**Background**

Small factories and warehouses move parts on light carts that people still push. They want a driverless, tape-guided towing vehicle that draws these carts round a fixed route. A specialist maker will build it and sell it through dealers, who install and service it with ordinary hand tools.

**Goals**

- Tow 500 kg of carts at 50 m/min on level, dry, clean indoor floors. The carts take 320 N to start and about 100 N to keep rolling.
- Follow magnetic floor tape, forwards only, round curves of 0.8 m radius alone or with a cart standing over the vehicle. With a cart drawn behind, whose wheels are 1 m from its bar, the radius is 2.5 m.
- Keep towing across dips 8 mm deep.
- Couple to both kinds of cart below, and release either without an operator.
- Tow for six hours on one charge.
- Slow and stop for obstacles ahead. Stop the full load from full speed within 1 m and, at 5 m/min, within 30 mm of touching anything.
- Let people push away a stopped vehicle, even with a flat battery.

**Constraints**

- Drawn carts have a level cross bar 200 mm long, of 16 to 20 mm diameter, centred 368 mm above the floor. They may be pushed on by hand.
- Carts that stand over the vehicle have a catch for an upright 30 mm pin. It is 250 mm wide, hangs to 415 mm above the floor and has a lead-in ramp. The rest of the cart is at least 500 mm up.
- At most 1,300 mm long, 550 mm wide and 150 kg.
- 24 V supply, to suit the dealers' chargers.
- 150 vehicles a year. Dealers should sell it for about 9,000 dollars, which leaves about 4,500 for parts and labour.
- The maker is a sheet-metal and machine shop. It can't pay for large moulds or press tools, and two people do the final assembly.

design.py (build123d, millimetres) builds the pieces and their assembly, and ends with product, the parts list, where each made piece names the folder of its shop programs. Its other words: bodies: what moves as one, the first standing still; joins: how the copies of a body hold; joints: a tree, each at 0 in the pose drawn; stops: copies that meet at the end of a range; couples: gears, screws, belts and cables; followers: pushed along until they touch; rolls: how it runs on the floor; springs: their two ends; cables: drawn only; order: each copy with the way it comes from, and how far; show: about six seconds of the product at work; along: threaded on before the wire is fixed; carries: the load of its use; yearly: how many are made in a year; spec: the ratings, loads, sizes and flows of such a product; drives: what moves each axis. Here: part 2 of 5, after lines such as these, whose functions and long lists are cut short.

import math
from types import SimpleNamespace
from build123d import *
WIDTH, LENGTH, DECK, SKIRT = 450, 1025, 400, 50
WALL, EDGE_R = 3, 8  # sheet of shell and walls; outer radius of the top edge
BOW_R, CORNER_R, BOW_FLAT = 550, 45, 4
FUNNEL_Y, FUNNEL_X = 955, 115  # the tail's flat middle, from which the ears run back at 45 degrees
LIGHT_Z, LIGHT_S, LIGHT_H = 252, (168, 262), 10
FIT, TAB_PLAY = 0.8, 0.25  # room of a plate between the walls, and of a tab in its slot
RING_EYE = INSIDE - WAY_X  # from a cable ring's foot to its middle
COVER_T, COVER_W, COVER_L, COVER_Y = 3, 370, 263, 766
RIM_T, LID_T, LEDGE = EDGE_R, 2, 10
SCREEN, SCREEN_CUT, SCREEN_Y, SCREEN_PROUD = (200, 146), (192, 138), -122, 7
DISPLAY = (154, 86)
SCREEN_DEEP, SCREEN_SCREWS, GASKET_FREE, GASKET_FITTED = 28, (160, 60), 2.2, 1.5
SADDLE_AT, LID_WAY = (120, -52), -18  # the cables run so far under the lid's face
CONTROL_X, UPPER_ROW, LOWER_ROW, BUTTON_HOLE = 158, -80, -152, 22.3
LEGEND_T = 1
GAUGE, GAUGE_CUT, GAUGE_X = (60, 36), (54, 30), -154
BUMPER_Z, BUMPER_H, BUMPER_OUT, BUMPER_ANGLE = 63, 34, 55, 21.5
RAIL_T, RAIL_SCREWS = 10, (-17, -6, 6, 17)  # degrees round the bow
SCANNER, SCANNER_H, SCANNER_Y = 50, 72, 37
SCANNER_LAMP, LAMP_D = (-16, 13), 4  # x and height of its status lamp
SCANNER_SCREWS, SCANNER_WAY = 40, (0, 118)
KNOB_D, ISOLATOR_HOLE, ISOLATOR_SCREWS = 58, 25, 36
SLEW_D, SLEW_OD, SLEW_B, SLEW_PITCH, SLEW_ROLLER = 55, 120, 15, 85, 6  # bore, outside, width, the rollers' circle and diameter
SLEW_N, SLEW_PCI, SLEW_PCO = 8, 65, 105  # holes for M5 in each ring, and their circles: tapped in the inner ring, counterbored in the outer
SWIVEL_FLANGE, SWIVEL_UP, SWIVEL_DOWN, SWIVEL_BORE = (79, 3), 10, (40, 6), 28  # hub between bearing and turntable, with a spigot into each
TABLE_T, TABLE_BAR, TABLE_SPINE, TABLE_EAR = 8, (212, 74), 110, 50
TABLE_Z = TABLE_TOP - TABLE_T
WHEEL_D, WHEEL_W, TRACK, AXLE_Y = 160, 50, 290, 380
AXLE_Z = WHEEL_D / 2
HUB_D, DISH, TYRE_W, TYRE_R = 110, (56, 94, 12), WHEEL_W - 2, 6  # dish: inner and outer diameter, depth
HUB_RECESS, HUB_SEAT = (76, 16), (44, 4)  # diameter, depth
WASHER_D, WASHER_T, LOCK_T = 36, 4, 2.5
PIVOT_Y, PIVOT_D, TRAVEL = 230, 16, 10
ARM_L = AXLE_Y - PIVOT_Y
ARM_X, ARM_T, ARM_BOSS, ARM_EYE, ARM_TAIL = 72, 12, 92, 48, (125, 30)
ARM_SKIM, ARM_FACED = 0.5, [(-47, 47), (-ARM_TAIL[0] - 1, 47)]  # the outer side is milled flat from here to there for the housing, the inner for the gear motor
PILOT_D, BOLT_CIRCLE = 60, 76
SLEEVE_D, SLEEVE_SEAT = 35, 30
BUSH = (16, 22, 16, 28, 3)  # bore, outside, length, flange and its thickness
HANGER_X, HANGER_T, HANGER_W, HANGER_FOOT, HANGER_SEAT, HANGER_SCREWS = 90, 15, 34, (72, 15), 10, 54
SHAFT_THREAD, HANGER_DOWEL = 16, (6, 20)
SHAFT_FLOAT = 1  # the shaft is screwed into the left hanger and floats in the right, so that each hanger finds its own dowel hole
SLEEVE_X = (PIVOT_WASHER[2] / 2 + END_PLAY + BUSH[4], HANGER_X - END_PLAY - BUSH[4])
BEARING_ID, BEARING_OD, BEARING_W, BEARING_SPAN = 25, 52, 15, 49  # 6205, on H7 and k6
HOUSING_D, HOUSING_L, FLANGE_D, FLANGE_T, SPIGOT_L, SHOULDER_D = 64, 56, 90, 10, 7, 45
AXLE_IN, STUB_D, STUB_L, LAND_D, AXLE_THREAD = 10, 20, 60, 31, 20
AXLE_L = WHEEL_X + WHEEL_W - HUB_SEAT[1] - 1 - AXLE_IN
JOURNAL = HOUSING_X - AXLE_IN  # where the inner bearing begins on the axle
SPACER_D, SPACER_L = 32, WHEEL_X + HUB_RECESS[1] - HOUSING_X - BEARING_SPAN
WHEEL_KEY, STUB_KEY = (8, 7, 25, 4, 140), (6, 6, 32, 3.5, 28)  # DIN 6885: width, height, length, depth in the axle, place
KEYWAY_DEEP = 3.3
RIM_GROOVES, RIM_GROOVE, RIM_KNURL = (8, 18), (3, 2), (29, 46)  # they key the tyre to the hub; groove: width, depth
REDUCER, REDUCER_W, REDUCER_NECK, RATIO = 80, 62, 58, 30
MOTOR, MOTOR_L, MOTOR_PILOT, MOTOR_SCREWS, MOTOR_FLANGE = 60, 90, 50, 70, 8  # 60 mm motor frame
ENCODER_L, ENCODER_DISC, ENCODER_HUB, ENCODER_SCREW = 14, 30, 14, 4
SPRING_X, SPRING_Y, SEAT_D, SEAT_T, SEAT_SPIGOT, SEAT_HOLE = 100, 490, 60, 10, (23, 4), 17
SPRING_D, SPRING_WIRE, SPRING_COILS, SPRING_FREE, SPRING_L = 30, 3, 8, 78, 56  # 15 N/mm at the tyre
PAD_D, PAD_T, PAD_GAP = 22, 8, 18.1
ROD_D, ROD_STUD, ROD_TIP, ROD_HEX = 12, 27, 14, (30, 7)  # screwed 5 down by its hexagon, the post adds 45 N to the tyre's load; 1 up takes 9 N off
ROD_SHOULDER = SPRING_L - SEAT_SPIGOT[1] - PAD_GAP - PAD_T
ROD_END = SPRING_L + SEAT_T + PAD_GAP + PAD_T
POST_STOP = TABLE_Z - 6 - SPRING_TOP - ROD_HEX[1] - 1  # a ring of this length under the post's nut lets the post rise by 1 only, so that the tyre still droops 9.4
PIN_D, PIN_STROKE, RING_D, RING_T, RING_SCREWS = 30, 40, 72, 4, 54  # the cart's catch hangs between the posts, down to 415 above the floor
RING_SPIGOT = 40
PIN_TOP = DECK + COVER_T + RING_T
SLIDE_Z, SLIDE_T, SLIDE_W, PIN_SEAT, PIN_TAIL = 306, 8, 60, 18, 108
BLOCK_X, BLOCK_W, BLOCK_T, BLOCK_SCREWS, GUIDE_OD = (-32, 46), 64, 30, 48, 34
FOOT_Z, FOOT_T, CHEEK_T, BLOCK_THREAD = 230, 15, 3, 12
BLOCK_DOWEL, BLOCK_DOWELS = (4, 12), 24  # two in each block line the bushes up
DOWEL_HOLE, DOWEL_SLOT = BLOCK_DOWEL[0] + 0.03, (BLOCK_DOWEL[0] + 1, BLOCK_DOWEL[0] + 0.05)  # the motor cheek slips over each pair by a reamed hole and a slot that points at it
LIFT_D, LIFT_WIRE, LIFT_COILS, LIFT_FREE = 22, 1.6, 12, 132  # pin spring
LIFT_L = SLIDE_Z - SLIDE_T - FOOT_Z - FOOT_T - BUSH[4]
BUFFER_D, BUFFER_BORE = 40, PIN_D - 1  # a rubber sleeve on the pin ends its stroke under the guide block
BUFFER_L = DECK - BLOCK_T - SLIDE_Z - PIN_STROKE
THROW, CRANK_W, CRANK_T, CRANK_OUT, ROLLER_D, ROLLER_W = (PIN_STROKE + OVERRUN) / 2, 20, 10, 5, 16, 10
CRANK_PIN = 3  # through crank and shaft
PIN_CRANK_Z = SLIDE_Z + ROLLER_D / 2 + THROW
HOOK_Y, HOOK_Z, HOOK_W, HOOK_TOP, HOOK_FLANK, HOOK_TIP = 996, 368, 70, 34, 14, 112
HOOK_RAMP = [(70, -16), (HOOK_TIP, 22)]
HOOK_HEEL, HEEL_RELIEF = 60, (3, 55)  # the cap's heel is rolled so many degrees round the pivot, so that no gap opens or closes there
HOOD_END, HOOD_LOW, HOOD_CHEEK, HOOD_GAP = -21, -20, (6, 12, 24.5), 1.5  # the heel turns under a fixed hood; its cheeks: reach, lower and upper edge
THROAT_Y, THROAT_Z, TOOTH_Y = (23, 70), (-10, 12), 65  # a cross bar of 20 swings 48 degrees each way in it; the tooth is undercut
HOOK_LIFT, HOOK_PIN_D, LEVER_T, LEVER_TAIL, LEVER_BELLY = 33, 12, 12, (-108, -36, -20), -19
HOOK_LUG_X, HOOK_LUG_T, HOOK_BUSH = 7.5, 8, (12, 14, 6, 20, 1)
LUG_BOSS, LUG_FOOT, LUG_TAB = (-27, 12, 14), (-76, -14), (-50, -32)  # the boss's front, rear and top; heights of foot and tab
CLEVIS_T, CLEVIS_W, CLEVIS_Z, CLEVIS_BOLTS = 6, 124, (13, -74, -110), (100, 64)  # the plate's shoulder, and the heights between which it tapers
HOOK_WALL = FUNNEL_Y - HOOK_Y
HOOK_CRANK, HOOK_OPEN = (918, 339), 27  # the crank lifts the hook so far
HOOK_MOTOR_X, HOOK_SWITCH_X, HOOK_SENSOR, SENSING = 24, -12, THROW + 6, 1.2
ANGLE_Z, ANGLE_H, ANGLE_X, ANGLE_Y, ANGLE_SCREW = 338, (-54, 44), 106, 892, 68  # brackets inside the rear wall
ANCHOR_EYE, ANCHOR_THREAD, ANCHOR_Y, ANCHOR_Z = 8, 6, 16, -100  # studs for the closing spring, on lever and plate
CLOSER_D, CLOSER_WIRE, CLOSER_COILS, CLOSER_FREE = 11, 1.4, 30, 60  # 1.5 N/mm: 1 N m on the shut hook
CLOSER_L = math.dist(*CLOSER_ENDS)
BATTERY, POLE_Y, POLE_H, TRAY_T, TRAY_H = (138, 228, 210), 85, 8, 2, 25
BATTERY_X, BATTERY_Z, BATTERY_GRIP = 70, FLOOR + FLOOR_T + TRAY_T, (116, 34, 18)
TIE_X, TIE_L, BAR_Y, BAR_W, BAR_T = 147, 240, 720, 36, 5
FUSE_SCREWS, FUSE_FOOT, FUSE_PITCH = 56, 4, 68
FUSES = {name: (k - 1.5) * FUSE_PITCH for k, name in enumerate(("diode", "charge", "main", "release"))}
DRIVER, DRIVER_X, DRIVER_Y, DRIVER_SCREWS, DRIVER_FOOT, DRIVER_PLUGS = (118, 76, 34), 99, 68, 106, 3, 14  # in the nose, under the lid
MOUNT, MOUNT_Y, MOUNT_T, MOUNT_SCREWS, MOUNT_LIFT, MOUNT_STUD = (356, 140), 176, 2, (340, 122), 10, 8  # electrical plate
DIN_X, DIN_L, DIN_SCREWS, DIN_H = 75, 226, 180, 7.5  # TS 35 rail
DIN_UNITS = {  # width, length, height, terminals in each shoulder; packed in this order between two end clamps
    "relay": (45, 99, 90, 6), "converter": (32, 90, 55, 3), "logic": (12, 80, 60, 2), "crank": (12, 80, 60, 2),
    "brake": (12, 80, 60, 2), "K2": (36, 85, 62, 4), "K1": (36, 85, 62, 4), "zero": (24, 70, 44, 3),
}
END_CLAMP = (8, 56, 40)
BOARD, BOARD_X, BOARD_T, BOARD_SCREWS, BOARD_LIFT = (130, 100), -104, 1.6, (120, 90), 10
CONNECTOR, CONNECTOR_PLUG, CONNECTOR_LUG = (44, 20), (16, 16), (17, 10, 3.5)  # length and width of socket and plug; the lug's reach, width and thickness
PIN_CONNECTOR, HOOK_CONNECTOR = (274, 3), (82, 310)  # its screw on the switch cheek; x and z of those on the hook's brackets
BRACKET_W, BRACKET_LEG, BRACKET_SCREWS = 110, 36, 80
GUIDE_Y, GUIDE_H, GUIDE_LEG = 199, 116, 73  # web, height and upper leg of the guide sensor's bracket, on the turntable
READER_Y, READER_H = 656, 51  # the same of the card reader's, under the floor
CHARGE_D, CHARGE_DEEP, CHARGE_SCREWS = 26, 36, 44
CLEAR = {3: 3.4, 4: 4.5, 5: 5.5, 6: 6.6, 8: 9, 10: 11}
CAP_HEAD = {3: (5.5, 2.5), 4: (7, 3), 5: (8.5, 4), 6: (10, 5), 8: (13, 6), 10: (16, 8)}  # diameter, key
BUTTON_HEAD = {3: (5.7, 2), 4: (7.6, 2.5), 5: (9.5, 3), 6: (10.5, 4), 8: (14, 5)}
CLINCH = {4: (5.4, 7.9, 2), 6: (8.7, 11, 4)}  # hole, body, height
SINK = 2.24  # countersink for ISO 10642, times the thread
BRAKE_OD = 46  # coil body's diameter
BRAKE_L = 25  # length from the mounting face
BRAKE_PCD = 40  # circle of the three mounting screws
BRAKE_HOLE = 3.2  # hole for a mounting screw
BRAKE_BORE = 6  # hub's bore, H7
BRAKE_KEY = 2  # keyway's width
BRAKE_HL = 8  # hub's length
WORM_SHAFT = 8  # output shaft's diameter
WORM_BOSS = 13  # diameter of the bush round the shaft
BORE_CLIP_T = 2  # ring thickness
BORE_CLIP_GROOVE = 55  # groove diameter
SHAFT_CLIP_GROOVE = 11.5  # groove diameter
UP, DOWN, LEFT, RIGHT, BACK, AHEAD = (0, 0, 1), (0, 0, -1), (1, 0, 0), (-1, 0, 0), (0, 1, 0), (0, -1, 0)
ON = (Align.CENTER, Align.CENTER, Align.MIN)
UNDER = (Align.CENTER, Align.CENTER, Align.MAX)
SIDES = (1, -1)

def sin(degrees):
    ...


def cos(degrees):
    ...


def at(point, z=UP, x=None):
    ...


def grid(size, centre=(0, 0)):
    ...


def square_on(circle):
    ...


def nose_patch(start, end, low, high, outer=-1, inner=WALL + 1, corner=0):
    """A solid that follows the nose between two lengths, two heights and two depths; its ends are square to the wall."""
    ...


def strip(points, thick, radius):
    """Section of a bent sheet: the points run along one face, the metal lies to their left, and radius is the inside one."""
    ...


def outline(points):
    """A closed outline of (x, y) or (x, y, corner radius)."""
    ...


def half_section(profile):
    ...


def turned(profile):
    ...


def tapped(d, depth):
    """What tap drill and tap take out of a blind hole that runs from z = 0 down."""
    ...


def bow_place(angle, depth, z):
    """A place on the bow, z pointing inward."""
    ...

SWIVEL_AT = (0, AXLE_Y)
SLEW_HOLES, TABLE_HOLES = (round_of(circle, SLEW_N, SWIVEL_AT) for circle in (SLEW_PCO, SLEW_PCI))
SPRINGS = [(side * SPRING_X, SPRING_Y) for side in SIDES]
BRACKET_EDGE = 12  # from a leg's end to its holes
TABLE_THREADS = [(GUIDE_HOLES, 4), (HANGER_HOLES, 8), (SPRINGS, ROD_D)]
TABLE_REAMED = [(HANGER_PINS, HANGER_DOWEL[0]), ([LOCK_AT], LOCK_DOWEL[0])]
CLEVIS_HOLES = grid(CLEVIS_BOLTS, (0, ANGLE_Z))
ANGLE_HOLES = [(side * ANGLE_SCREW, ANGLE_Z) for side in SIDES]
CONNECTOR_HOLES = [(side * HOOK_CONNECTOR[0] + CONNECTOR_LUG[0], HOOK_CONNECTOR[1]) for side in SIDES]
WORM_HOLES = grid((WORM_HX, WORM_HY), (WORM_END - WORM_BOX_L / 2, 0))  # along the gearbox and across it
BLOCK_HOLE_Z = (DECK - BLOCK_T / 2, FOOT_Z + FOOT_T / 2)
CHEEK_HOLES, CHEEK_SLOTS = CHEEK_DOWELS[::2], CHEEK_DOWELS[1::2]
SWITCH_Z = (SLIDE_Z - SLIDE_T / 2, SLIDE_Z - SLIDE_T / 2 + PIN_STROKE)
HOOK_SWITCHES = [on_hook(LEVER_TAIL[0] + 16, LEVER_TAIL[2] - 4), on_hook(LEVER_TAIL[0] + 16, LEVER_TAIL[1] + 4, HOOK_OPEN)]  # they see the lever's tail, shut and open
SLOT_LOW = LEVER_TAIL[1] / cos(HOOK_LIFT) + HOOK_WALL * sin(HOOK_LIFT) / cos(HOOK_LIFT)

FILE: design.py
def make_screen_clamp():
    reach = (SCREEN_CUT[0] - SCREEN_SCREWS[0]) / 2 + 6
    with BuildPart() as clamp:
        extrude(Plane.XZ * strip([(-8, -LID_T), (reach, -LID_T), (reach, SCREEN_DEEP - LID_T)], LID_T, LID_T), SCREEN_SCREWS[1] / 2 + 10, both=True)
        with GridLocations(0, SCREEN_SCREWS[1], 1, 2):
            Hole(CLEAR[4] / 2)
    return clamp.part


# ---- Swivel of the drive unit
SWIVEL_TOP = SWIVEL_FLANGE[1] + SWIVEL_UP
SWIVEL = [  # the cables pass through its bore, whose mouths are well broken
    (SWIVEL_BORE, -SWIVEL_DOWN[1], 2), (SWIVEL_DOWN[0] - 0.3, -SWIVEL_DOWN[1], 0.5), (SWIVEL_DOWN[0] - 0.3, 0), (SWIVEL_FLANGE[0], 0, 0.5), (*SWIVEL_FLANGE, 0.5),
    (SLEW_D - 0.03, SWIVEL_FLANGE[1]), (SLEW_D - 0.03, SWIVEL_TOP, 0.5), (SWIVEL_BORE, SWIVEL_TOP, 2),
]


def make_swivel_hub():
    with BuildPart() as hub:
        revolve(half_section(SWIVEL), Axis.Z)
        with PolarLocations(SLEW_PCI / 2, SLEW_N):
            Hole(CLEAR[5] / 2)
    return hub.part


def table_blank():
    """A bar for the hangers, a spine to the bearing, and an ear for each spring; drawn where it lies in the vehicle's plan."""
    with BuildPart() as table:
        with BuildSketch() as plan:
            with Locations((0, PIVOT_Y)):
                RectangleRounded(*TABLE_BAR, 6)
                Rectangle(TABLE_SPINE, ARM_L, align=(Align.CENTER, Align.MIN))
            with Locations(SWIVEL_AT):
                Circle(TABLE_SPINE / 2)
            for x, y in SPRINGS:
                SlotCenterPoint((x / 2, (AXLE_Y + y) / 2), (x, y), TABLE_EAR)
            fillet(plan.vertices().filter_by(lambda v: abs(v.X) < TABLE_SPINE / 2 + 1 and abs(v.Y - AXLE_Y) > 1), 15)
        extrude(amount=TABLE_T)
        with Locations(SWIVEL_AT):
            Hole(SWIVEL_DOWN[0] / 2)
    return table.part


def make_turntable():
    with BuildPart() as table:
        add(table_blank())
        for places, d in ((TABLE_HOLES, CLEAR[5]), *TABLE_THREADS, *TABLE_REAMED):
            with Locations(*places):
                Hole(d / 2)
    return table.part


# ---- Drive module; z runs outward along the axle and x toward the pivot
HUB = [(HUB_RECESS[0], 0, 1), (HUB_D, 0), (HUB_D, WHEEL_W), (HUB_SEAT[0], WHEEL_W, 0.5), (HUB_SEAT[0], WHEEL_W - HUB_SEAT[1]), (BEARING_ID, WHEEL_W - HUB_SEAT[1], 0.5), (BEARING_ID, HUB_RECESS[1], 0.5), HUB_RECESS]
HOUSING = [(SHOULDER_D, -SPIGOT_L, 0.5), (PILOT_D - 0.04, -SPIGOT_L, 1), (PILOT_D - 0.04, 0), (FLANGE_D, 0, 0.5), (FLANGE_D, FLANGE_T, 1), (HOUSING_D, FLANGE_T), (HOUSING_D, HOUSING_L, 1), (BEARING_OD, HOUSING_L, 1), (BEARING_OD, 0), (SHOULDER_D, 0)]
LAND = (JOURNAL + BEARING_W, JOURNAL + BEARING_SPAN - BEARING_W)
SEATS = [(STUB_D - 0.02, 0, STUB_L), (BEARING_ID + 0.01, STUB_L, LAND[0]), (BEARING_ID + 0.01, LAND[1], JOURNAL + BEARING_SPAN), (BEARING_ID - 0.02, JOURNAL + BEARING_SPAN, AXLE_L)]  # diameter, from, to
SPACER = [(BEARING_ID + 0.2, 0, 0.5), (SPACER_D, 0, 0.5), (SPACER_D, SPACER_L, 0.5), (BEARING_ID + 0.2, SPACER_L, 0.5)]
SLEEVE_IN, SLEEVE_OUT = (x - ARM_X for x in SLEEVE_X)
SLEEVE = [(BUSH[1], SLEEVE_IN, 0.5), (SLEEVE_D, SLEEVE_IN, 1), (SLEEVE_D, -ARM_T / 2), (SLEEVE_SEAT - 0.04, -ARM_T / 2), (SLEEVE_SEAT - 0.04, SLEEVE_OUT, 1), (BUSH[1], SLEEVE_OUT, 0.5)]
SEAT = [(SEAT_HOLE, 0, 0.5), (SEAT_D, 0, 0.5), (SEAT_D, SEAT_T, 0.5), (SEAT_SPIGOT[0], SEAT_T), (SEAT_SPIGOT[0], SEAT_T + SEAT_SPIGOT[1], 1), (SEAT_HOLE, SEAT_T + SEAT_SPIGOT[1], 0.5)]
SHAFT_END = HANGER_X + HANGER_SEAT - SHAFT_FLOAT / 2
SHAFT_D = PIVOT_D - 0.04
ROD_TOP = ROD_HEX[1] + ROD_STUD
ROD = [
    (0, -ROD_END - ROD_TIP), (8, -ROD_END - ROD_TIP, 1), (8, -ROD_END), (ROD_D, -ROD_END, 0.5), (ROD_D, -ROD_SHOULDER), (PAD_D, -ROD_SHOULDER, 1), (PAD_D, 0),
    (ROD_HEX[0] + 5, 0, 2), (ROD_HEX[0] + 5, ROD_HEX[1], 2), (ROD_D, ROD_HEX[1]), (ROD_D, ROD_TOP, 1), (0, ROD_TOP),
]


def shaft_profile(d):
    lead = 1 + (d - SHAFT_D) / 2
    return [(0, -SHAFT_END), (d, -SHAFT_END, lead), (d, SHAFT_END, lead), (0, SHAFT_END)]


def axle_profile(stock=0):
    stub, inner, outer, wheel = ((d + stock, low, high) for d, low, high in SEATS)
    lead = 1 + stock / 2
    return [(0, 0), (stub[0], 0, lead), (stub[0], STUB_L), (inner[0], STUB_L, lead), (inner[0], LAND[0]), (LAND_D, LAND[0]), (LAND_D, LAND[1]), (outer[0], LAND[1]), (outer[0], outer[2]), (wheel[0], outer[2] + 0.5), (wheel[0], AXLE_L, lead), (0, AXLE_L)]


KEYWAYS = [(STUB_KEY, STUB_D), (WHEEL_KEY, BEARING_ID)]


def make_axle():
    with BuildPart() as axle:
        revolve(half_section(axle_profile()), Axis.Z)
        add(Pos(0, 0, AXLE_L) * tapped(8, AXLE_THREAD), mode=Mode.SUBTRACT)
        for (width, _, length, deep, place), d in KEYWAYS:
            with BuildSketch(Plane((d / 2 - deep, 0, place), UP, LEFT)):
                SlotOverall(length, width)
            extrude(amount=deep, mode=Mode.SUBTRACT)
    return axle.part


def rim_grooves():
    width, deep = RIM_GROOVE
    return [Pos(0, 0, z) * ring(HUB_D - 2 * deep, HUB_D, width) for z in RIM_GROOVES]


def make_wheel_hub():
    with BuildPart() as hub:
        revolve(half_section(HUB), Axis.Z)
        with BuildSketch(Plane.XY.offset(WHEEL_W)):
            Circle(DISH[1] / 2)
            Circle(DISH[0] / 2, mode=Mode.SUBTRACT)
        extrude(amount=-DISH[2], mode=Mode.SUBTRACT)
        Box(BEARING_ID / 2 + KEYWAY_DEEP, WHEEL_KEY[0], WHEEL_W, align=(Align.MIN, Align.CENTER, Align.MIN), mode=Mode.SUBTRACT)
        add(rim_grooves(), mode=Mode.SUBTRACT)
    return hub.part


def make_tyre():  # polyurethane rubber (AU, 90 Shore A), pressed and cured on the hub's rim, which is grooved, knurled, left bare and primed
    with BuildPart() as tyre:
        with Locations((0, 0, WHEEL_W / 2)):
            Cylinder(WHEEL_D / 2, TYRE_W)
        fillet(tyre.edges().filter_by(GeomType.CIRCLE), TYRE_R)
        Hole(HUB_D / 2)
        add(rim_grooves())
    return tyre.part


def make_wheel_washer():
    with BuildPart() as washer:
        Cylinder(WASHER_D / 2, WASHER_T, align=ON)
        Hole(CLEAR[8] / 2)
    return washer.part


def make_wheel_spacer():
    return turned(SPACER)


def make_bearing_housing():
    with BuildPart() as housing:
        revolve(half_section(HOUSING), Axis.Z)
        with Locations((0, 0, BEARING_SPAN)):  # groove for a DIN 472 circlip
            Cylinder(BORE_CLIP_GROOVE / 2, BORE_CLIP_T + 0.15, align=ON, mode=Mode.SUBTRACT)
        with Locations(*square_on(BOLT_CIRCLE)):
            Cylinder(CLEAR[6] / 2, FLANGE_T, align=ON, mode=Mode.SUBTRACT)
    return housing.part


def arm_outline():
    lean = math.degrees(math.asin((ARM_BOSS - ARM_EYE) / 2 / ARM_L))
    flank = [(ARM_BOSS / 2 * sin(lean), ARM_BOSS / 2 * cos(lean)), (ARM_L + ARM_EYE / 2 * sin(lean), ARM_EYE / 2 * cos(lean))]
    with BuildSketch() as sketch:
        add(outline([*flank, *((x, -y) for x, y in flank[::-1])]))
        Circle(ARM_BOSS / 2)
        Rectangle(*ARM_TAIL, align=(Align.MAX, Align.CENTER))
        with Locations((AXLE_Y - SPRING_Y, 0)):  # fork that takes the spring seat's rim
            Rectangle(math.sqrt(SEAT_D**2 - (2 * (SPRING_X - ARM_X) - ARM_T) ** 2) + 0.4, SEAT_T + 0.4, mode=Mode.SUBTRACT)
        with Locations((ARM_L, 0)):
            Circle(ARM_EYE / 2)
    return sketch.sketch


def make_swing_arm():
    with BuildPart() as arm:
        extrude(arm_outline(), -ARM_T, dir=UP)
        for (start, end), z in zip(ARM_FACED, (0, -ARM_T)):
            with Locations(((start + end) / 2, 0, z)):
                Box(end - start, ARM_BOSS + 2, 2 * ARM_SKIM, mode=Mode.SUBTRACT)
        for x, d, end in ((0, PILOT_D, -1), (ARM_L, SLEEVE_SEAT, 0)):  # each with a lead-in on the side that its spigot comes from
            with Locations((x, 0)):
                Hole(d / 2)
            chamfer(arm.edges().filter_by(GeomType.CIRCLE).filter_by(lambda e: abs(e.radius - d / 2) < 0.01).sort_by(Axis.Z)[end], 0.4)
        with Locations(*square_on(BOLT_CIRCLE)):
            Hole(CLEAR[6] / 2)
    return arm.part


def make_pivot_sleeve():
    return turned(SLEEVE)


def make_spring_seat():
    return turned(SEAT)


def make_pivot_shaft():
    with BuildPart() as shaft:
        revolve(half_section(shaft_profile(SHAFT_D)), Axis.Z)
        add(Pos(0, 0, SHAFT_END) * tapped(8, SHAFT_THREAD), mode=Mode.SUBTRACT)
    return shaft.part


def hanger_outline(stock=0):
    high, stem, foot, ledge = TABLE_Z - AXLE_Z, HANGER_W / 2, HANGER_FOOT[0] / 2, TABLE_Z - AXLE_Z - HANGER_FOOT[1]
    half = [(foot, high + stock), (foot, ledge), (stem, ledge, 3), (stem, -stem, 14)]
    return outline([*((-x, *rest) for x, *rest in half), *half[::-1]])


def make_hanger():
    with BuildPart() as hanger:
        extrude(hanger_outline(), -HANGER_T, dir=UP)
        revolve(half_section([(0, 0), (PIVOT_D + 1, 0), (PIVOT_D, -0.5), (PIVOT_D, -HANGER_SEAT), (0, -HANGER_SEAT)]), Axis.Z, mode=Mode.SUBTRACT)
        Hole(CLEAR[8] / 2)
        with Locations(at((0, TABLE_Z - AXLE_Z, -HANGER_T / 2), BACK, LEFT)):
            Hole(HANGER_DOWEL[0] / 2, HANGER_DOWEL[1] / 2 + 2)
            with GridLocations(HANGER_SCREWS, 0, 2, 1):
                Hole(CLEAR[8] / 2, HANGER_FOOT[1])
    return hanger.part


def make_spring_post():  # turned from hexagon bar; the spring bears under the hexagon
    with BuildPart() as post:
        with BuildSketch(Plane.XY.offset(ROD_TOP)):
            RegularPolygon(ROD_HEX[0] / 2, 6, major_radius=False)
        extrude(amount=ROD[0][1] - ROD_TOP)
        revolve(half_section(ROD), Axis.Z, mode=Mode.INTERSECT)
    return post.part


def ring(bore, outside, high):
    with BuildPart() as piece:
        Cylinder(outside / 2, high, align=ON)
        Hole(bore / 2)
    return piece.part


def make_stop_pad():
    return ring(ROD_D - 1, PAD_D, PAD_T)


def make_post_stop():
    return ring(ROD_D + 0.4, PAD_D, POST_STOP)


def make_wheel_spring():
    return ring(SPRING_D - 2 * SPRING_WIRE, SPRING_D, SPRING_L)


# ---- Tow pin unit
PIN_L = PIN_TOP - SLIDE_Z
PIN_SEATS = [(BUSH[0] - 0.1, -PIN_TAIL, -SLIDE_T), (PIN_SEAT + 0.04, -SLIDE_T, 0), (PIN_D - 0.04, 0, PIN_L)]  # diameter, from, to
RING = [(PIN_D + 0.6, -COVER_T + 0.2, 0.3), (RING_SPIGOT, -COVER_T + 0.2, 0.5), (RING_SPIGOT, 0), (RING_D, 0), (RING_D, RING_T, 1.5), (PIN_D + 0.6, RING_T, 0.5)]


def pin_profile(stock=0):
    tail, seat, head = (d + stock for d, *_ in PIN_SEATS)
    return [(0, -PIN_TAIL), (tail, -PIN_TAIL, 1 + stock / 2), (tail, -SLIDE_T), (seat, -SLIDE_T, 0.3 + stock / 2), (seat, 0), (head, 0, 0.5 + stock / 2), (head, PIN_L, 2 + stock / 2), (0, PIN_L)]


def make_tow_pin():
    return turned(pin_profile())


def make_pin_ring():
    with BuildPart() as flange:
        revolve(half_section(RING), Axis.Z)
        with Locations(*[(x, y, RING_T) for x, y in square_on(RING_SCREWS)]):
            CounterSinkHole(CLEAR[4] / 2, 4 * SINK / 2, counter_sink_angle=90)
    return flange.part


def block(thick, bore):
    """A spacer between the unit's two cheeks, with the bore for a bush; its top is z = 0."""
    with BuildPart() as piece:
        with Locations((sum(BLOCK_X) / 2, 0)):
            Box(BLOCK_X[1] - BLOCK_X[0], BLOCK_W, thick, align=UNDER)
        Hole(bore / 2)
        chamfer(piece.edges().filter_by(GeomType.CIRCLE).sort_by(Axis.Z)[-1], 0.5)
        for x, y in grid((BLOCK_X[1] - BLOCK_X[0], BLOCK_SCREWS), (sum(BLOCK_X) / 2, 0)):
            add(at((x, y, -thick / 2), LEFT if x > 0 else RIGHT) * tapped(5, BLOCK_THREAD), mode=Mode.SUBTRACT)
        with Locations(*[at((BLOCK_X[1], side * BLOCK_DOWELS / 2, -thick / 2), LEFT) for side in SIDES]):
            Hole(BLOCK_DOWEL[0] / 2, BLOCK_DOWEL[1] - CHEEK_T + 1)
    return piece.part


def make_guide_block():
    with BuildPart() as guide:
        add(block(BLOCK_T, GUIDE_OD))
        for x, y in square_on(RING_SCREWS):
            add(Pos(x, y) * tapped(4, BLOCK_THREAD), mode=Mode.SUBTRACT)
    return guide.part


def make_foot_block():
    return block(FOOT_T, BUSH[1])


def cheek():
    """A side plate of the unit: x is the height above the floor."""
    with BuildSketch() as sketch:
        with Locations(((FOOT_Z + DECK - 1) / 2, 0)):
            RectangleRounded(DECK - 1 - FOOT_Z, BLOCK_W, 3)
        with Locations(*[(z, side * BLOCK_SCREWS / 2) for z in BLOCK_HOLE_Z for side in SIDES]):
            Circle(CLEAR[5] / 2, mode=Mode.SUBTRACT)
    return sketch.sketch


def worm_holes():
    """What a plate under z = 0 loses to a gear motor behind it; the screws lie flush, under the crank."""
    sunk = turned([(0, 0), (4 * SINK, 0), (CLEAR[4], (CLEAR[4] - 4 * SINK) / 2), (CLEAR[4], -CHEEK_T), (0, -CHEEK_T)])
    with BuildPart() as holes:
        Cylinder(WORM_BOSS / 2 + 0.5, CHEEK_T, align=UNDER)
        with Locations(*WORM_HOLES):
            add(sunk)
    return holes.part


def make_motor_cheek():
    with BuildPart() as plate:
        extrude(cheek(), CHEEK_T)
        add(at((PIN_CRANK_Z, 0, 0), DOWN, LEFT) * worm_holes(), mode=Mode.SUBTRACT)
        with Locations(*CHEEK_HOLES):
            Hole(DOWEL_HOLE / 2)
        with BuildSketch():
            with Locations(*CHEEK_SLOTS):
                SlotOverall(*DOWEL_SLOT, rotation=90)
        extrude(amount=CHEEK_T, mode=Mode.SUBTRACT)
    return plate.part


def make_switch_cheek():
    with BuildPart() as plate:
        extrude(cheek(), CHEEK_T)
        with Locations(*[(z, 0) for z in SWITCH_Z]):
            Hole(8 / 2)
        with Locations(PIN_CONNECTOR):
            Hole(3 / 2)
    return plate.part


def make_slide_plate():  # its straight edge runs along the switch cheek and keeps the pin from turning
    with BuildPart() as plate:
        with BuildSketch():
            RectangleRounded(-2 * BLOCK_X[0] - 1, SLIDE_W, 3)
        extrude(amount=-SLIDE_T)
        Hole(PIN_SEAT / 2)
    return plate.part


def make_pin_spring():
    return ring(LIFT_D - 2 * LIFT_WIRE, LIFT_D, LIFT_L)


def make_pin_buffer():  # cut from tube of 70 Shore A
    with BuildPart() as buffer:
        Cylinder(BUFFER_D / 2, BUFFER_L, align=ON)
        Hole(BUFFER_BORE / 2)
    return buffer.part

def make_crank():
    with BuildPart() as crank:
        with BuildSketch():
            with Locations((-THROW / 2, 0)):
                SlotCenterToCenter(THROW, CRANK_W)
        extrude(amount=CRANK_T)
        Hole(WORM_SHAFT / 2)
        with Locations((-THROW, 0)):
            Hole(6 / 2)
        with Locations(at((0, 0, CRANK_T / 2), BACK)):
            Hole(CRANK_PIN / 2)
    return crank.part


# ---- Tow hook: a sprung lever under its cap, between the two fixed jaws of a bolt-on clevis
CLEVIS_HALF, CLEVIS_FACE = HOOK_LUG_X + HOOK_LUG_T, HOOK_WALL + CLEVIS_T
HOOD_HALF, HOOD_TOP = HOOK_W / 2 + HOOD_GAP + WALL, DECK - HOOK_Z
CLIP_Z = -2 * CLEVIS_HALF - 0.8
HOOK_PIN_FITS = (HOOK_PIN_D - 0.05, HOOK_PIN_D + 0.04)  # it runs in the bushes, and is pressed into the lug under its head
HOOK_PIN = [(0, CLIP_Z - 3.5), (HOOK_PIN_FITS[0], CLIP_Z - 3.5, 0.8), (HOOK_PIN_FITS[0], -HOOK_LUG_T), (HOOK_PIN_FITS[1], 1 - HOOK_LUG_T), (HOOK_PIN_FITS[1], 0), (18, 0), (18, 3, 0.8), (0, 3)]
ANCHOR_SEATS = [at((ANCHOR_Y, LEVER_BELLY, LEVER_T / 2), AHEAD, UP), at((0, ANCHOR_Z, CLEVIS_T), UP, LEFT)]  # on lever and plate


def make_hook():
    half, (relief, neck) = HOOK_W / 2, HEEL_RELIEF
    with BuildPart() as hook:
        extrude(Plane.XZ * strip([(half, HOOK_FLANK), (half, HOOK_TOP), (-half, HOOK_TOP), (-half, HOOK_FLANK)], WALL, WALL), HOOK_TIP + 1, dir=BACK)
        extrude(Plane.YZ * outline([(relief, HOOK_TOP + 1), (relief, HOOK_RAMP[0][1]), *HOOK_RAMP, (HOOK_TIP, HOOK_TOP + 1)]), HOOK_W, both=True, mode=Mode.INTERSECT)
        with Locations((0, relief / 2, HOOK_TOP)):
            Box(neck, relief, WALL, align=UNDER)
        with BuildSketch(Plane.XZ):
            with Locations((0, HOOK_TOP - WALL / 2)):
                Rectangle(HOOK_W, WALL)
        revolve(axis=Axis.X, revolution_arc=HOOK_HEEL)
    return hook.part


def make_hook_hood():  # keeps fingers from the heel and from the front edges of the cap's flanks
    reach, low, high = HOOD_CHEEK
    with BuildPart() as hood:
        extrude(Plane.XZ.offset(-CLEVIS_FACE) * strip([(HOOD_HALF, HOOD_LOW), (HOOD_HALF, HOOD_TOP), (-HOOD_HALF, HOOD_TOP), (-HOOD_HALF, HOOD_LOW)], WALL, WALL), reach - CLEVIS_FACE, dir=BACK)
        side = [(CLEVIS_FACE, HOOD_LOW), (HOOD_END, HOOD_LOW, 5), (HOOD_END, low, 3), (reach, low, 4), (reach, high, 4), (HOOD_END, high, 1), (HOOD_END, HOOD_TOP + 1), (CLEVIS_FACE, HOOD_TOP + 1)]
        extrude(Plane.YZ * outline(side), HOOK_W, both=True, mode=Mode.INTERSECT)
    return hood.part


def lever_outline():  # its breast takes the push of the carts
    (end, low, high), breast, top = LEVER_TAIL, THROAT_Y[0], HOOK_TOP - WALL
    tail = [(0, top), (-17, 12, 10), (-17, high, 4), (end, high, 3), (end, low, 3), (-22, low, 6), (6, LEVER_BELLY, 4), (breast, LEVER_BELLY, 3)]
    jaw = [(breast, THROAT_Z[1], 4), (THROAT_Y[1], THROAT_Z[1], 3), (TOOTH_Y, HOOK_RAMP[0][1], 2), *((*p, 2) for p in HOOK_RAMP), (HOOK_TIP, top)]
    return outline(tail + jaw)


def make_hook_lever():
    with BuildPart() as lever:
        extrude(lever_outline(), LEVER_T, dir=UP)
        Hole(HOOK_BUSH[1] / 2)
        add(ANCHOR_SEATS[0] * tapped(5, ANCHOR_THREAD + 2), mode=Mode.SUBTRACT)
    return lever.part


def make_hook_lug():  # its jaw shuts the throat from below
    foot, (front, rear, top), seat = CLEVIS_FACE, LUG_BOSS, THROAT_Z[0]
    tab = [(foot, LUG_TAB[0]), (HOOK_WALL + 1, LUG_TAB[0]), (HOOK_WALL + 1, LUG_TAB[1]), (foot, LUG_TAB[1])]
    boss = [(foot, LUG_FOOT[1]), (front, LUG_FOOT[1], 2), (front, top, top), (rear, top, rear)]
    with BuildPart() as lug:
        extrude(outline([(foot, LUG_FOOT[0]), *tab, *boss, (rear, seat, 4), (THROAT_Y[1], seat, 10), (86, -18, 3), (86, -26, 3), (rear, -36, 40)]), HOOK_LUG_T, dir=UP)
        Hole(HOOK_PIN_D / 2)
    return lug.part


def make_hook_plate():
    shoulder, taper, bottom = CLEVIS_Z
    half = [(HOOD_HALF, HOOD_TOP, 2 * WALL), (HOOD_HALF, shoulder, 3), (CLEVIS_W / 2, shoulder, 5), (CLEVIS_W / 2, taper, 5), (10, bottom, 10)]
    with BuildPart() as plate:
        with BuildSketch():
            add(outline([*((-x, *rest) for x, *rest in half), *half[::-1]]))
            with Locations((0, SLOT_LOW)):  # the ends of this slot stop the hook
                Rectangle(LEVER_T + 2, LEVER_TAIL[2] - SLOT_LOW, align=(Align.CENTER, Align.MIN), mode=Mode.SUBTRACT)
            with Locations((0, sum(LUG_TAB) / 2)):  # notches for the lugs' tabs
                Rectangle(2 * CLEVIS_HALF + TAB_PLAY, LUG_TAB[1] - LUG_TAB[0] + TAB_PLAY, mode=Mode.SUBTRACT)
        extrude(amount=CLEVIS_T)
        for places, d in (([(x, z - HOOK_Z) for x, z in CLEVIS_HOLES], CLEAR[6]), ([(0, ANCHOR_Z)], 5)):
            with Locations(*places):
                Hole(d / 2)
    return plate.part


def make_hook_pin():
    with BuildPart() as pin:
        revolve(half_section(HOOK_PIN), Axis.Z)
        add(Pos(0, 0, CLIP_Z - 1.1) * ring(SHAFT_CLIP_GROOVE, 2 * HOOK_PIN_D, 1.1), mode=Mode.SUBTRACT)  # groove for a DIN 471 circlip
    return pin.part


def make_hook_spring():  # stretched between its anchors
    loop, wire = (CLOSER_D - CLOSER_WIRE) / 2, 0.45 * CLOSER_WIRE
    centre = loop + 0.5  # the hooks bear on the rims of the eyes
    with BuildPart() as spring:
        with BuildSketch(Plane.XY.offset(centre)):
            with Locations((loop, 0)):
                Circle(wire)
        revolve(axis=Axis((0, 0, centre), BACK), revolution_arc=180)
        with Locations((loop, 0, centre)):
            Cylinder(wire, loop, align=ON)
        mirror(about=Plane.XY.offset(CLOSER_L / 2))
        add(Pos(0, 0, 1.8 * loop) * ring(CLOSER_D - 2 * CLOSER_WIRE, CLOSER_D, CLOSER_L - 3.6 * loop))
    return spring.part


def hook_angle(side, face):
    """An angle inside the rear wall, with the nuts for the clevis; face is the x of its leg toward the lever."""
    wall = FUNNEL_Y - WALL
    with BuildPart() as angle:
        extrude(Pos(0, 0, ANGLE_Z + ANGLE_H[0]) * strip([(side * ANGLE_X, wall), (face, wall), (face, ANGLE_Y)][::side], WALL, WALL), ANGLE_H[1] - ANGLE_H[0], dir=UP)
        for places, d in ((CLEVIS_HOLES, CLINCH[6][0]), (ANGLE_HOLES, CLINCH[4][0]), (CONNECTOR_HOLES, 3)):
            with Locations(*[at((x, wall, z), BACK) for x, z in places if x * side > 0]):
                Hole(d / 2, WALL)
    return angle.part


def make_hook_bracket():
    y, z = HOOK_CRANK
    with BuildPart() as bracket:
        add(hook_angle(1, HOOK_MOTOR_X - WALL))
        add(at((HOOK_MOTOR_X - WALL, y, z), RIGHT, UP) * worm_holes(), mode=Mode.SUBTRACT)
        with Locations(at((HOOK_MOTOR_X, y, z + HOOK_SENSOR), LEFT)):
            Hole(8 / 2, WALL)
    return bracket.part


def make_switch_bracket():
    with BuildPart() as bracket:
        add(hook_angle(-1, HOOK_SWITCH_X))
        with Locations(*[at((HOOK_SWITCH_X, *place), LEFT) for place in HOOK_SWITCHES]):
            Hole(8 / 2, WALL)
    return bracket.part


# ---- Carriers of the electrics
DIN_HOLES = [(DIN_X + side * DIN_SCREWS / 2, 0) for side in SIDES]
FUSE_HOLES = [(side * FUSE_SCREWS / 2, 0) for side in SIDES]
BAR_HOLES = [(middle + x, 0) for middle in FUSES.values() for x, _ in FUSE_HOLES]


def z_bracket(high, leg):
    """Aluminium, so that it doesn't disturb the field of tape or card."""
    with BuildPart() as bracket:
        extrude(Plane.YZ * strip([(leg, 0), (0, 0), (0, WALL - high), (WALL - BRACKET_LEG, WALL - high)], WALL, 4), BRACKET_W / 2, both=True)
        with Locations(*[(side * BRACKET_SCREWS / 2, y) for side in SIDES for y in (leg - BRACKET_EDGE, WALL - BRACKET_LEG + BRACKET_EDGE)]):
            Hole(CLEAR[4] / 2)
    return bracket.part


def make_guide_bracket():  # its upper leg reaches over the pivot shaft, so that a key gets at its screws
    return z_bracket(GUIDE_H, GUIDE_LEG)


def make_sensor_bracket():
    return z_bracket(READER_H, BRACKET_LEG)


def make_electrical_plate():
    with BuildPart() as plate:
        with BuildSketch():
            RectangleRounded(*MOUNT, 6)
        extrude(amount=MOUNT_T)
        for places, d in ((grid(MOUNT_SCREWS), CLEAR[5]), (DIN_HOLES, CLINCH[4][0]), (grid(BOARD_SCREWS, (BOARD_X, 0)), 4.2)):
            with Locations(*places):
                Hole(d / 2)
    return plate.part


def make_battery_bar():
    with BuildPart() as bar:
        with BuildSketch():
            RectangleRounded(2 * TIE_X + 18, BAR_W, 6)
        extrude(amount=BAR_T)
        with GridLocations(2 * TIE_X, 0, 2, 1):
            Hole(CLEAR[6] / 2)
        with Locations(*BAR_HOLES):
            Hole(4 / 2)
    return bar.part


def make_controller_board():
    with BuildPart() as board:
        Box(*BOARD, BOARD_T, align=ON)
        with GridLocations(*BOARD_SCREWS, 2, 2):
            Hole(3.2 / 2)
    return board.part


# ---- Standard parts
def socketed(profile, key, top, deep):
    with BuildPart() as screw:
        revolve(half_section(profile), Axis.Z)
        with BuildSketch(Plane.XY.offset(top)):
            RegularPolygon(key / 2, 6, major_radius=False)
        extrude(amount=-deep, mode=Mode.SUBTRACT)
    return screw.part


def make_cap_screw(d, length):
    head, key = CAP_HEAD[d]
    return socketed([(0, -length), (d, -length, 0.1 * d), (d, 0), (head, 0), (head, d, 0.08 * d), (0, d)], key, d, 0.55 * d)


def make_button_screw(d, length):
    head, key = BUTTON_HEAD[d]
    return socketed([(0, -length), (d, -length, 0.1 * d), (d, 0), (head, 0), (head, 0.1 * d), (0.85 * head, 0.33 * d), (0.48 * head + 0.2 * d, 0.55 * d), (0, 0.55 * d)], key, 0.55 * d, 0.35 * d)


def make_sunk_screw(d, length):
    return socketed([(0, -length), (d, -length, 0.1 * d), (d, -(SINK - 1) * d / 2), (SINK * d, 0), (0, 0)], BUTTON_HEAD[d][1], 0, 0.4 * d)


def make_set_screw(d, length):
    return socketed([(0, -length), (d, -length, 0.1 * d), (d, 0), (0, 0)], d / 2, 0, 0.55 * d)


def make_nut(d, flats, high, collar=0):
    with BuildPart() as nut:
        with BuildSketch():
            RegularPolygon(flats / 2, 6, major_radius=False)
        extrude(amount=high)
        if collar:
            Cylinder(0.47 * flats, high + collar, align=ON)
        Hole(d / 2)
    return nut.part


def make_clinch_nut(d):
    hole, body, high = CLINCH[d]
    return turned([(d, -0.9), (hole, -0.9), (hole, 0), (body, 0), (body, high), (d, high)])


def make_bush(bore, outside, length, flange, lip):
    return turned([(bore, lip - length, 0.3), (outside + 0.04, lip - length, 0.4), (outside + 0.04, 0), (flange, 0), (flange, lip), (bore, lip, 0.3)])


def make_key(width, high, length):
    with BuildPart() as key:
        with BuildSketch():
            SlotOverall(length, width)
        extrude(amount=high)
    return key.part


def make_dowel(d, length):
    return turned([(0, 0), (d + 0.01, 0, 0.1 * d), (d + 0.01, length, 0.1 * d), (0, length)])


def make_spring_pin(d, length):
    with BuildPart() as pin:
        revolve(half_section([(0.6 * d, -length / 2), (d + 0.04, -length / 2, 0.1 * d), (d + 0.04, length / 2, 0.1 * d), (0.6 * d, length / 2)]), Axis.Z)
        Box(d, 0.1 * d, length, align=(Align.MIN, Align.CENTER, Align.CENTER), mode=Mode.SUBTRACT)
    return pin.part


def make_spring_anchor():
    with BuildPart() as anchor:
        revolve(half_section([(0, -ANCHOR_THREAD), (5, -ANCHOR_THREAD, 0.5), (5, 3), (0, 3)]), Axis.Z)
        with BuildSketch(Plane.YZ):
            with Locations((0, ANCHOR_EYE / 2 + 1.5)):
                SlotOverall(ANCHOR_EYE + 3, 5, rotation=90)
            with Locations((0, ANCHOR_EYE)):
                Circle(1.25, mode=Mode.SUBTRACT)
        extrude(amount=1, both=True)
    return anchor.part


def make_grommet(hole, panel):
    return turned([(hole - 6, 2, 0.5), (hole + 4, 2, 0.8), (hole + 4, 0), (hole, 0), (hole, -panel), (hole + 2, -panel), (hole - 1, -panel - 2), (hole - 6, -panel - 2, 0.5)])


def make_mount_standoff():
    with BuildPart() as standoff:
        add(make_nut(5, 8, MOUNT_LIFT))
        Cylinder(5 / 2, 3, align=ON)
        Cylinder(5 / 2, MOUNT_STUD, align=UNDER)
    return standoff.part


# ---- Bought units of the drive
def make_reducer_case():
    mid = -REDUCER_W / 2
    with BuildPart() as case:
        with BuildSketch():
            RectangleRounded(REDUCER, REDUCER, 12)
        extrude(amount=-REDUCER_W)
        Cylinder(PILOT_D / 2 - 0.02, 3, align=ON)
        with BuildSketch(Plane((REDUCER_NECK, 0, mid), BACK, LEFT)):
            RectangleRounded(MOTOR, MOTOR, 4)
        extrude(amount=REDUCER / 2 - 5 - REDUCER_NECK)
        Hole(15.1)
        with Locations((0, 0, mid)):
            Cylinder(22.2, 26.4, mode=Mode.SUBTRACT)
        with Locations(*square_on(BOLT_CIRCLE)):
            Hole(6 / 2, 15)
        with Locations(at((REDUCER_NECK, 0, mid), LEFT, BACK)):
            Hole(MOTOR_PILOT / 2, 4)
            Hole(12.1, REDUCER_NECK - 15)
            with Locations((0, 0, -15)):
                Cylinder(15.2, 8.4, mode=Mode.SUBTRACT)
            with Locations(*square_on(MOTOR_SCREWS)):
                Hole(5 / 2, 12)
    return case.part


def make_reducer_output():
    with BuildPart() as sleeve:
        add(ring(STUB_D, 30, REDUCER_W))
        add(Pos(0, 0, REDUCER_W / 2 - 13) * ring(STUB_D, 44, 26))
        Box(STUB_D / 2 + 2.8, STUB_KEY[0], REDUCER_W, align=(Align.MIN, Align.CENTER, Align.MIN), mode=Mode.SUBTRACT)
    return sleeve.part


def make_reducer_input():
    with BuildPart() as sleeve:
        add(turned([(14, 5), (24, 5), (24, 11), (30, 11), (30, 19), (24, 19), (24, REDUCER_NECK - 22.3), (0, REDUCER_NECK - 22.3), (0, 31), (14, 31)]))
        Box(5, 9.3, 31, align=(Align.CENTER, Align.MAX, Align.MIN), mode=Mode.SUBTRACT)
    return sleeve.part


BRAKE_HOLES = [(BRAKE_PCD / 2 * cos(a), BRAKE_PCD / 2 * sin(a)) for a in (90, 210, 330)]
ROTOR_END = -MOTOR_L - BRAKE_L - ENCODER_L + 4


def make_motor_stator():
    with BuildPart() as stator:
        with BuildSketch() as flange:
            Rectangle(MOTOR, MOTOR)
            chamfer(flange.vertices(), 3)
        extrude(amount=-MOTOR_FLANGE)
        with BuildSketch() as body:
            Rectangle(MOTOR, MOTOR)
            chamfer(body.vertices(), 18)
        extrude(amount=-MOTOR_L)
        Cylinder(MOTOR_PILOT / 2 - 0.02, 3, align=ON)
        with Locations((0, MOTOR / 2 + 5, 18 - MOTOR_L)):  # socket for power and Hall leads
            Box(22, 10, 24)
        revolve(half_section([(0, 3), (14.1, 3), (14.1, -13.8), (31, -13.8), (31, 13.8 - MOTOR_L), (BRAKE_BORE + 0.1, 13.8 - MOTOR_L), (BRAKE_BORE + 0.1, -MOTOR_L), (0, -MOTOR_L)]), Axis.Z, mode=Mode.SUBTRACT)
        with Locations(*square_on(MOTOR_SCREWS)):
            Hole(CLEAR[5] / 2)
        with Locations(*[(x, -y, -MOTOR_L) for x, y in BRAKE_HOLES]):
            Cylinder(3 / 2, 9, align=ON, mode=Mode.SUBTRACT)
    return stator.part


def make_motor_rotor():
    with BuildPart() as rotor:
        revolve(half_section([(0, 30), (14, 30, 0.5), (14, -14), (30, -14), (30, 14 - MOTOR_L), (BRAKE_BORE, 14 - MOTOR_L), (BRAKE_BORE, ROTOR_END, 0.5), (0, ROTOR_END)]), Axis.Z)
        for width, reach, low, length in ((5, 9, 8, 20), (BRAKE_KEY, BRAKE_BORE / 2 + 0.8, -MOTOR_L - BRAKE_HL, BRAKE_HL - 1)):  # its two keys
            with Locations((0, 0, low)):
                Box(width, reach, length, align=(Align.CENTER, Align.MAX, Align.MIN))
    return rotor.part


def make_encoder_case():
    with BuildPart() as case:
        revolve(half_section([(ENCODER_DISC + 2, 0), (BRAKE_OD, 0), (BRAKE_OD, ENCODER_L, 0.2), (0, ENCODER_L), (0, ENCODER_L - 2), (ENCODER_DISC + 2, ENCODER_L - 2)]), Axis.Z)
        with Locations((0, -BRAKE_OD / 2 - 2, ENCODER_L / 2)):
            Box(14, 8, 8)
        with Locations(*BRAKE_HOLES):
            Hole(BRAKE_HOLE / 2)
    return case.part


def make_encoder_disc():
    with BuildPart() as disc:
        revolve(half_section([(BRAKE_BORE, 1), (ENCODER_HUB, 1), (ENCODER_HUB, 7), (ENCODER_DISC, 7), (ENCODER_DISC, 8), (BRAKE_BORE, 8)]), Axis.Z)
        with Locations(at((0, 0, ENCODER_SCREW), LEFT)):
            Cylinder(3 / 2, ENCODER_HUB, align=ON, mode=Mode.SUBTRACT)
    return disc.part


def make_motor_driver():
    l, w, h = DRIVER
    with BuildPart() as driver:
        Box(l, w, DRIVER_FOOT, align=ON)
        Box(l - 26, w, 12, align=ON)
        with Locations((0, -7)):
            Box(l - 26, w - 14, h, align=ON)
        with Locations((0, w / 2 - 7, 12)):  # plugs for supply, motor, safe torque off, encoder and bus
            with GridLocations(DRIVER_PLUGS, 0, 6, 1):
                Box(12, 12, 12, align=ON)
        with GridLocations(DRIVER_SCREWS, 0, 2, 1):
            Hole(CLEAR[5] / 2)
    return driver.part


def make_roller_stud():
    return socketed([(0, -9), (6, -9, 0.5), (6, 0), (11, 0), (11, 0.5), (8, 0.5), (8, ROLLER_W + 0.7), (12, ROLLER_W + 0.7), (12, ROLLER_W + 1.7), (0, ROLLER_W + 1.7)], 3, ROLLER_W + 1.7, 3)


def make_roller():
    return turned([(8.05, 0.6), (ROLLER_D, 0.6, 0.3), (ROLLER_D, ROLLER_W + 0.6, 0.3), (8.05, ROLLER_W + 0.6)])


def make_proximity_switch():
    return turned([(0, 0), (8, 0), (8, 26), (6, 26), (6, 32), (0, 32)])


# ---- Bought units of the nose
def bow_sweep(section):
    """A section of (depth under the nose's face, z), swept round the bow."""
    with BuildPart() as piece:
        revolve(Pos(0, BOW_R) * Rot(0, 0, -BUMPER_ANGLE) * Pos(0, -BOW_R) * (Plane.YZ * section), Axis((0, BOW_R, 0), UP), 2 * BUMPER_ANGLE)
    return piece.part


def make_bumper_rail():
    with BuildPart() as rail:
        add(bow_sweep(outline([(WALL, -12), (WALL, 12), (WALL - RAIL_T, 12), (WALL - RAIL_T, -12)])))
        with Locations(*[bow_place(a, WALL + 0.1, 0) for a in RAIL_SCREWS]):
            Hole(6 / 2, RAIL_T)
    return rail.part


def make_bumper_edge():
    half, back = BUMPER_H / 2, WALL - RAIL_T
    return bow_sweep(outline([(0, -half, 2), (0, -12), (back, -12), (back, 12), (0, 12), (0, half, 2), (-BUMPER_OUT, half, half - 1), (-BUMPER_OUT, -half, half - 1)]))


LAMP = at((SCANNER_LAMP[0], -SCANNER / 2, SCANNER_LAMP[1]), AHEAD)


def make_scanner_base():
    with BuildPart() as base:
        with BuildSketch():
            RectangleRounded(SCANNER, SCANNER, 4)
        extrude(amount=SCANNER_H / 2 + 2)
        chamfer(base.edges().group_by(Axis.Z)[-1], 1.5)
        with GridLocations(SCANNER_SCREWS, 0, 2, 1):
            Cylinder(3 / 2, 7, align=ON, mode=Mode.SUBTRACT)
        with Locations(LAMP):
            Hole(LAMP_D / 2, 2)
    return base.part


def make_scanner_lamp():
    return turned([(0, -2), (LAMP_D, -2), (LAMP_D, 0.6, 0.5), (0, 0.6)])


def make_scanner_window():
    return turned([(0, SCANNER_H / 2 + 2), (45, SCANNER_H / 2 + 2), (41, SCANNER_H - 6), (44, SCANNER_H - 6), (44, SCANNER_H, 2), (0, SCANNER_H)])


def make_isolator_body():
    with BuildPart() as body:
        with BuildSketch():
            RectangleRounded(56, 56, 8)
        extrude(amount=-34)
        Cylinder(ISOLATOR_HOLE / 2 - 0.3, 7, align=ON)
        Cylinder(4.02, 19, align=ON)
        with Locations(*[(side * 15, 0, -34) for side in SIDES]):  # its two terminals
            Cylinder(7, 10, align=UNDER)
        with GridLocations(ISOLATOR_SCREWS, ISOLATOR_SCREWS, 2, 2):
            Hole(4 / 2, 9)
    return body.part


def make_isolator_knob():
    with BuildPart() as knob:
        revolve(half_section([(0, 19.5), (8, 19.5), (8, 7), (KNOB_D, 7), (KNOB_D, 24, 3), (0, 26)]), Axis.Z)
        with BuildSketch(Plane.XY.offset(20)):
            SlotOverall(KNOB_D - 4, 13, rotation=90)
        extrude(amount=15)
        fillet(knob.edges().group_by(Axis.Z)[-1], 3)
    return knob.part


def make_light_strip():
    return nose_patch(*LIGHT_S, -8, 8, WALL, WALL + 2)


# ---- Bought units of the lid
def make_screen_case():
    with BuildPart() as case:
        with BuildSketch(Plane.XY.offset(GASKET_FITTED)):
            RectangleRounded(*SCREEN, 4)
        extrude(amount=SCREEN_PROUD - GASKET_FITTED)
        chamfer(case.edges().group_by(Axis.Z)[-1], 1.2)
        with BuildSketch(Plane.XY.offset(-SCREEN_DEEP)):
            RectangleRounded(SCREEN_CUT[0] - 1, SCREEN_CUT[1] - 1, 3)
        extrude(amount=SCREEN_DEEP + GASKET_FITTED)
        with Locations((0, 0, SCREEN_PROUD)):
            Box(*DISPLAY, 2.5, align=UNDER, mode=Mode.SUBTRACT)
        with Locations(*[(x, y, -SCREEN_DEEP) for x, y in grid(SCREEN_SCREWS)]):
            Cylinder(4 / 2, 8, align=ON, mode=Mode.SUBTRACT)
    return case.part


def make_screen_gasket():  # at its free thickness; the clamps squeeze it by a third
    with BuildPart() as gasket:
        with BuildSketch():
            RectangleRounded(SCREEN[0] - 1, SCREEN[1] - 1, 3.5)
            RectangleRounded(*SCREEN_CUT, 1, mode=Mode.SUBTRACT)
        extrude(amount=GASKET_FREE)
    return gasket.part


def make_cable_saddle():  # hangs under z = 0
    eye = LID_WAY + LID_T
    with BuildPart() as saddle:
        Box(28, 10, 5 - eye, align=UNDER)
        with BuildSketch(Plane.XZ):
            with Locations((0, eye)):
                SlotOverall(24, 6)
            with Locations((0, -6.5)):
                RectangleRounded(24, 9, 2)
        extrude(amount=5, both=True, mode=Mode.SUBTRACT)
    return saddle.part


def slab(w, l, h, corner=0):
    with BuildPart() as piece:
        Box(w, l, h, align=ON)
        if corner:
            fillet(piece.edges().filter_by(Axis.Z), corner)
    return piece.part


def make_gauge():
    w, l = GAUGE_CUT
    with BuildPart() as gauge:
        add(slab(*GAUGE, 2.5, 3))
        with Locations((0, 0, 2.5)):
            Box(w - 10, l - 10, 0.6, align=UNDER, mode=Mode.SUBTRACT)
        add(Pos(0, 0, -20) * slab(w - 0.4, l - 0.4, 20, 2))
        for side in SIDES:  # spring catches under the lid
            extrude(Plane.XZ * outline([(side * (w / 2 - 1), -LID_T), (side * (w / 2 + 0.6), -LID_T), (side * (w / 2 - 1), -12)]), 5, both=True)
    return gauge.part


def make_legend_plate():
    with BuildPart() as plate:
        with BuildSketch():
            with Locations((0, 6.5)):
                RectangleRounded(31, 45, 3)
            Circle(BUTTON_HOLE / 2, mode=Mode.SUBTRACT)
            Rectangle(3.4, 13, align=(Align.CENTER, Align.MIN), mode=Mode.SUBTRACT)
        extrude(amount=LEGEND_T)
    return plate.part


# ---- Bought electrics
def make_battery():
    with BuildPart() as battery:
        add(slab(*BATTERY, 8))
        chamfer(battery.edges().group_by(Axis.Z)[0], TRAY_T)
        with Locations(*[(0, side * POLE_Y, BATTERY[2] + POLE_H) for side in SIDES]):
            Cylinder(10, POLE_H, align=UNDER)
            Hole(8 / 2, 13)
        length, high, wide = BATTERY_GRIP
        with BuildSketch(Plane.XZ):  # carrying handle
            with Locations((0, BATTERY[2])):
                RectangleRounded(length, 2 * high, 14)
                RectangleRounded(length - 16, 2 * high - 16, 6, mode=Mode.SUBTRACT)
        extrude(amount=wide / 2, both=True)
    return battery.part


def make_cable_lug():
    with BuildPart() as lug:
        with BuildSketch():
            with Locations((7, 0)):
                SlotCenterToCenter(14, 15)
            Circle(4.2, mode=Mode.SUBTRACT)
        extrude(amount=2)
        with Locations(at((13, 0, 4.5), LEFT)):
            Cylinder(4, 15, align=ON)
    return lug.part


def make_pole_cap():
    """Grips the pole, and covers its screw and lug."""
    with BuildPart() as cap:
        for pole, tunnel, high, mode in ((24, 20, 21, Mode.ADD), (19.4, 16, 19, Mode.SUBTRACT)):
            with BuildSketch():
                Circle(pole / 2)
                Rectangle(32, tunnel, align=(Align.MIN, Align.CENTER))
            extrude(amount=high, mode=mode)
    return cap.part


def make_fuse_holder():
    with BuildPart() as holder:
        add(slab(FUSE_SCREWS + 10, 30, FUSE_FOOT, 4))
        add(slab(FUSE_SCREWS - 12, 30, 26, 3))
        with Locations(*FUSE_HOLES):
            Hole(CLEAR[4] / 2)
    return holder.part


def make_din_rail():
    with BuildPart() as rail:
        extrude(Plane.YZ * strip([(-17.5, DIN_H - 1), (-13.5, DIN_H - 1), (-13.5, 0), (13.5, 0), (13.5, DIN_H - 1), (17.5, DIN_H - 1)], 1, 0.8), DIN_L / 2, both=True)
        with GridLocations(DIN_SCREWS, 0, 2, 1):
            Hole(CLEAR[4] / 2)
    return rail.part


def make_din_unit(name):
    """A stepped case that snaps over the rail, whose top is z = 0; its terminals open upward in the two shoulders."""
    w, l, h, ways = DIN_UNITS[name]
    side = [(17.5, 0), (17.5, -1), (17, -1), (18.5, -4), (l / 2, -4), (l / 2, h - 16), (22.5, h - 16), (22.5, h)]
    with BuildPart() as unit:
        extrude(Plane.YZ * outline([*side, *((-y, z) for y, z in side[::-1])]), w / 2, both=True)
        with Locations((0, 0, h - 16)):
            with GridLocations(w / ways, l - 12, ways, 2):
                Hole(min(2.7, w / ways / 2 - 0.7), 6)
    return unit.part


def make_end_clamp():
    """Its screw draws two jaws under the rail's lips."""
    w, l, h = END_CLAMP
    side = [(17.45, 0), (17.45, -1), (17, -1), (18.5, -4), (l / 2, -4), (l / 2, h / 2), (10, h)]
    with BuildPart() as clamp:
        extrude(Plane.YZ * outline([*side, *((-y, z) for y, z in side[::-1])]), w / 2, both=True)
        with Locations((0, 0, h)):
            Hole(2.5, 12)
    return clamp.part


def make_unit_socket():
    """It lies along x beside its screw, with the unit's wires at -x and the plug at +x."""
    (length, wide), (reach, lug, thick) = CONNECTOR, CONNECTOR_LUG
    with BuildPart() as socket:
        with Locations((0, reach)):
            Box(length, wide, wide, align=ON)
        fillet(socket.edges().filter_by(Axis.X).group_by(Axis.Z)[-1], 3)
        with BuildSketch():
            with Locations((0, reach / 2)):
                SlotCenterToCenter(reach, lug, rotation=90)
        extrude(amount=thick)
        Hole(CLEAR[3] / 2)
        with Locations((length / 2, reach, wide / 2)):
            Box(2 * CONNECTOR_PLUG[0], CONNECTOR_PLUG[1], CONNECTOR_PLUG[1], mode=Mode.SUBTRACT)
    return socket.part


def make_unit_plug():
    length, wide = CONNECTOR_PLUG
    with BuildPart() as plug:
        with Locations((CONNECTOR[0] / 2, CONNECTOR_LUG[0], CONNECTOR[1] / 2)):
            Box(2 * length, wide - 0.2, wide - 0.2)
            with Locations((length / 2 + 1, 0, wide / 2)):  # the latch's thumb pad
                Box(length - 4, 8, 6)
    return plug.part


def tapped_box(size, holes, d):
    """A sensor's or radio's case that hangs under z = 0 by screws from above."""
    with BuildPart() as case:
        add(Pos(0, 0, -size[2]) * slab(*size, 4))
        with GridLocations(holes, 0, 2, 1):
            Hole(d / 2, 8)
    return case.part


def make_cable_ring(d):
    """Stands on z = 0 with a threaded insert; the cables run along y."""
    with BuildPart() as saddle:
        add(slab(18, 14, 12, 2))
        with Locations(at((0, 0, RING_EYE), BACK)):
            Cylinder(15, 8)
            Cylinder(12.5, 8, mode=Mode.SUBTRACT)
        Cylinder(d / 2, 9, align=ON, mode=Mode.SUBTRACT)
    return saddle.part


def make_aerial():
    return turned([(0, -12), (12, -12, 1), (12, 0), (44, 0), (44, 14, 5), (0, 14)])


def make_charging_socket():
    with BuildPart() as socket:
        with BuildSketch():
            SlotCenterToCenter(CHARGE_SCREWS, 14)
            Circle(CHARGE_D / 2 + 4)
        extrude(amount=3)
        revolve(half_section([(0, -CHARGE_DEEP), (CHARGE_D, -CHARGE_DEEP, 1), (CHARGE_D, 3), (CHARGE_D + 4, 3), (CHARGE_D + 4, 6, 1), (0, 6)]), Axis.Z)
        with Locations(at((0, -CHARGE_D / 2 - 2, 4), LEFT)):  # the lid's hinge
            Cylinder(2, 14)
        with GridLocations(CHARGE_SCREWS, 0, 2, 1):
            Hole(CLEAR[4] / 2)
    return socket.part
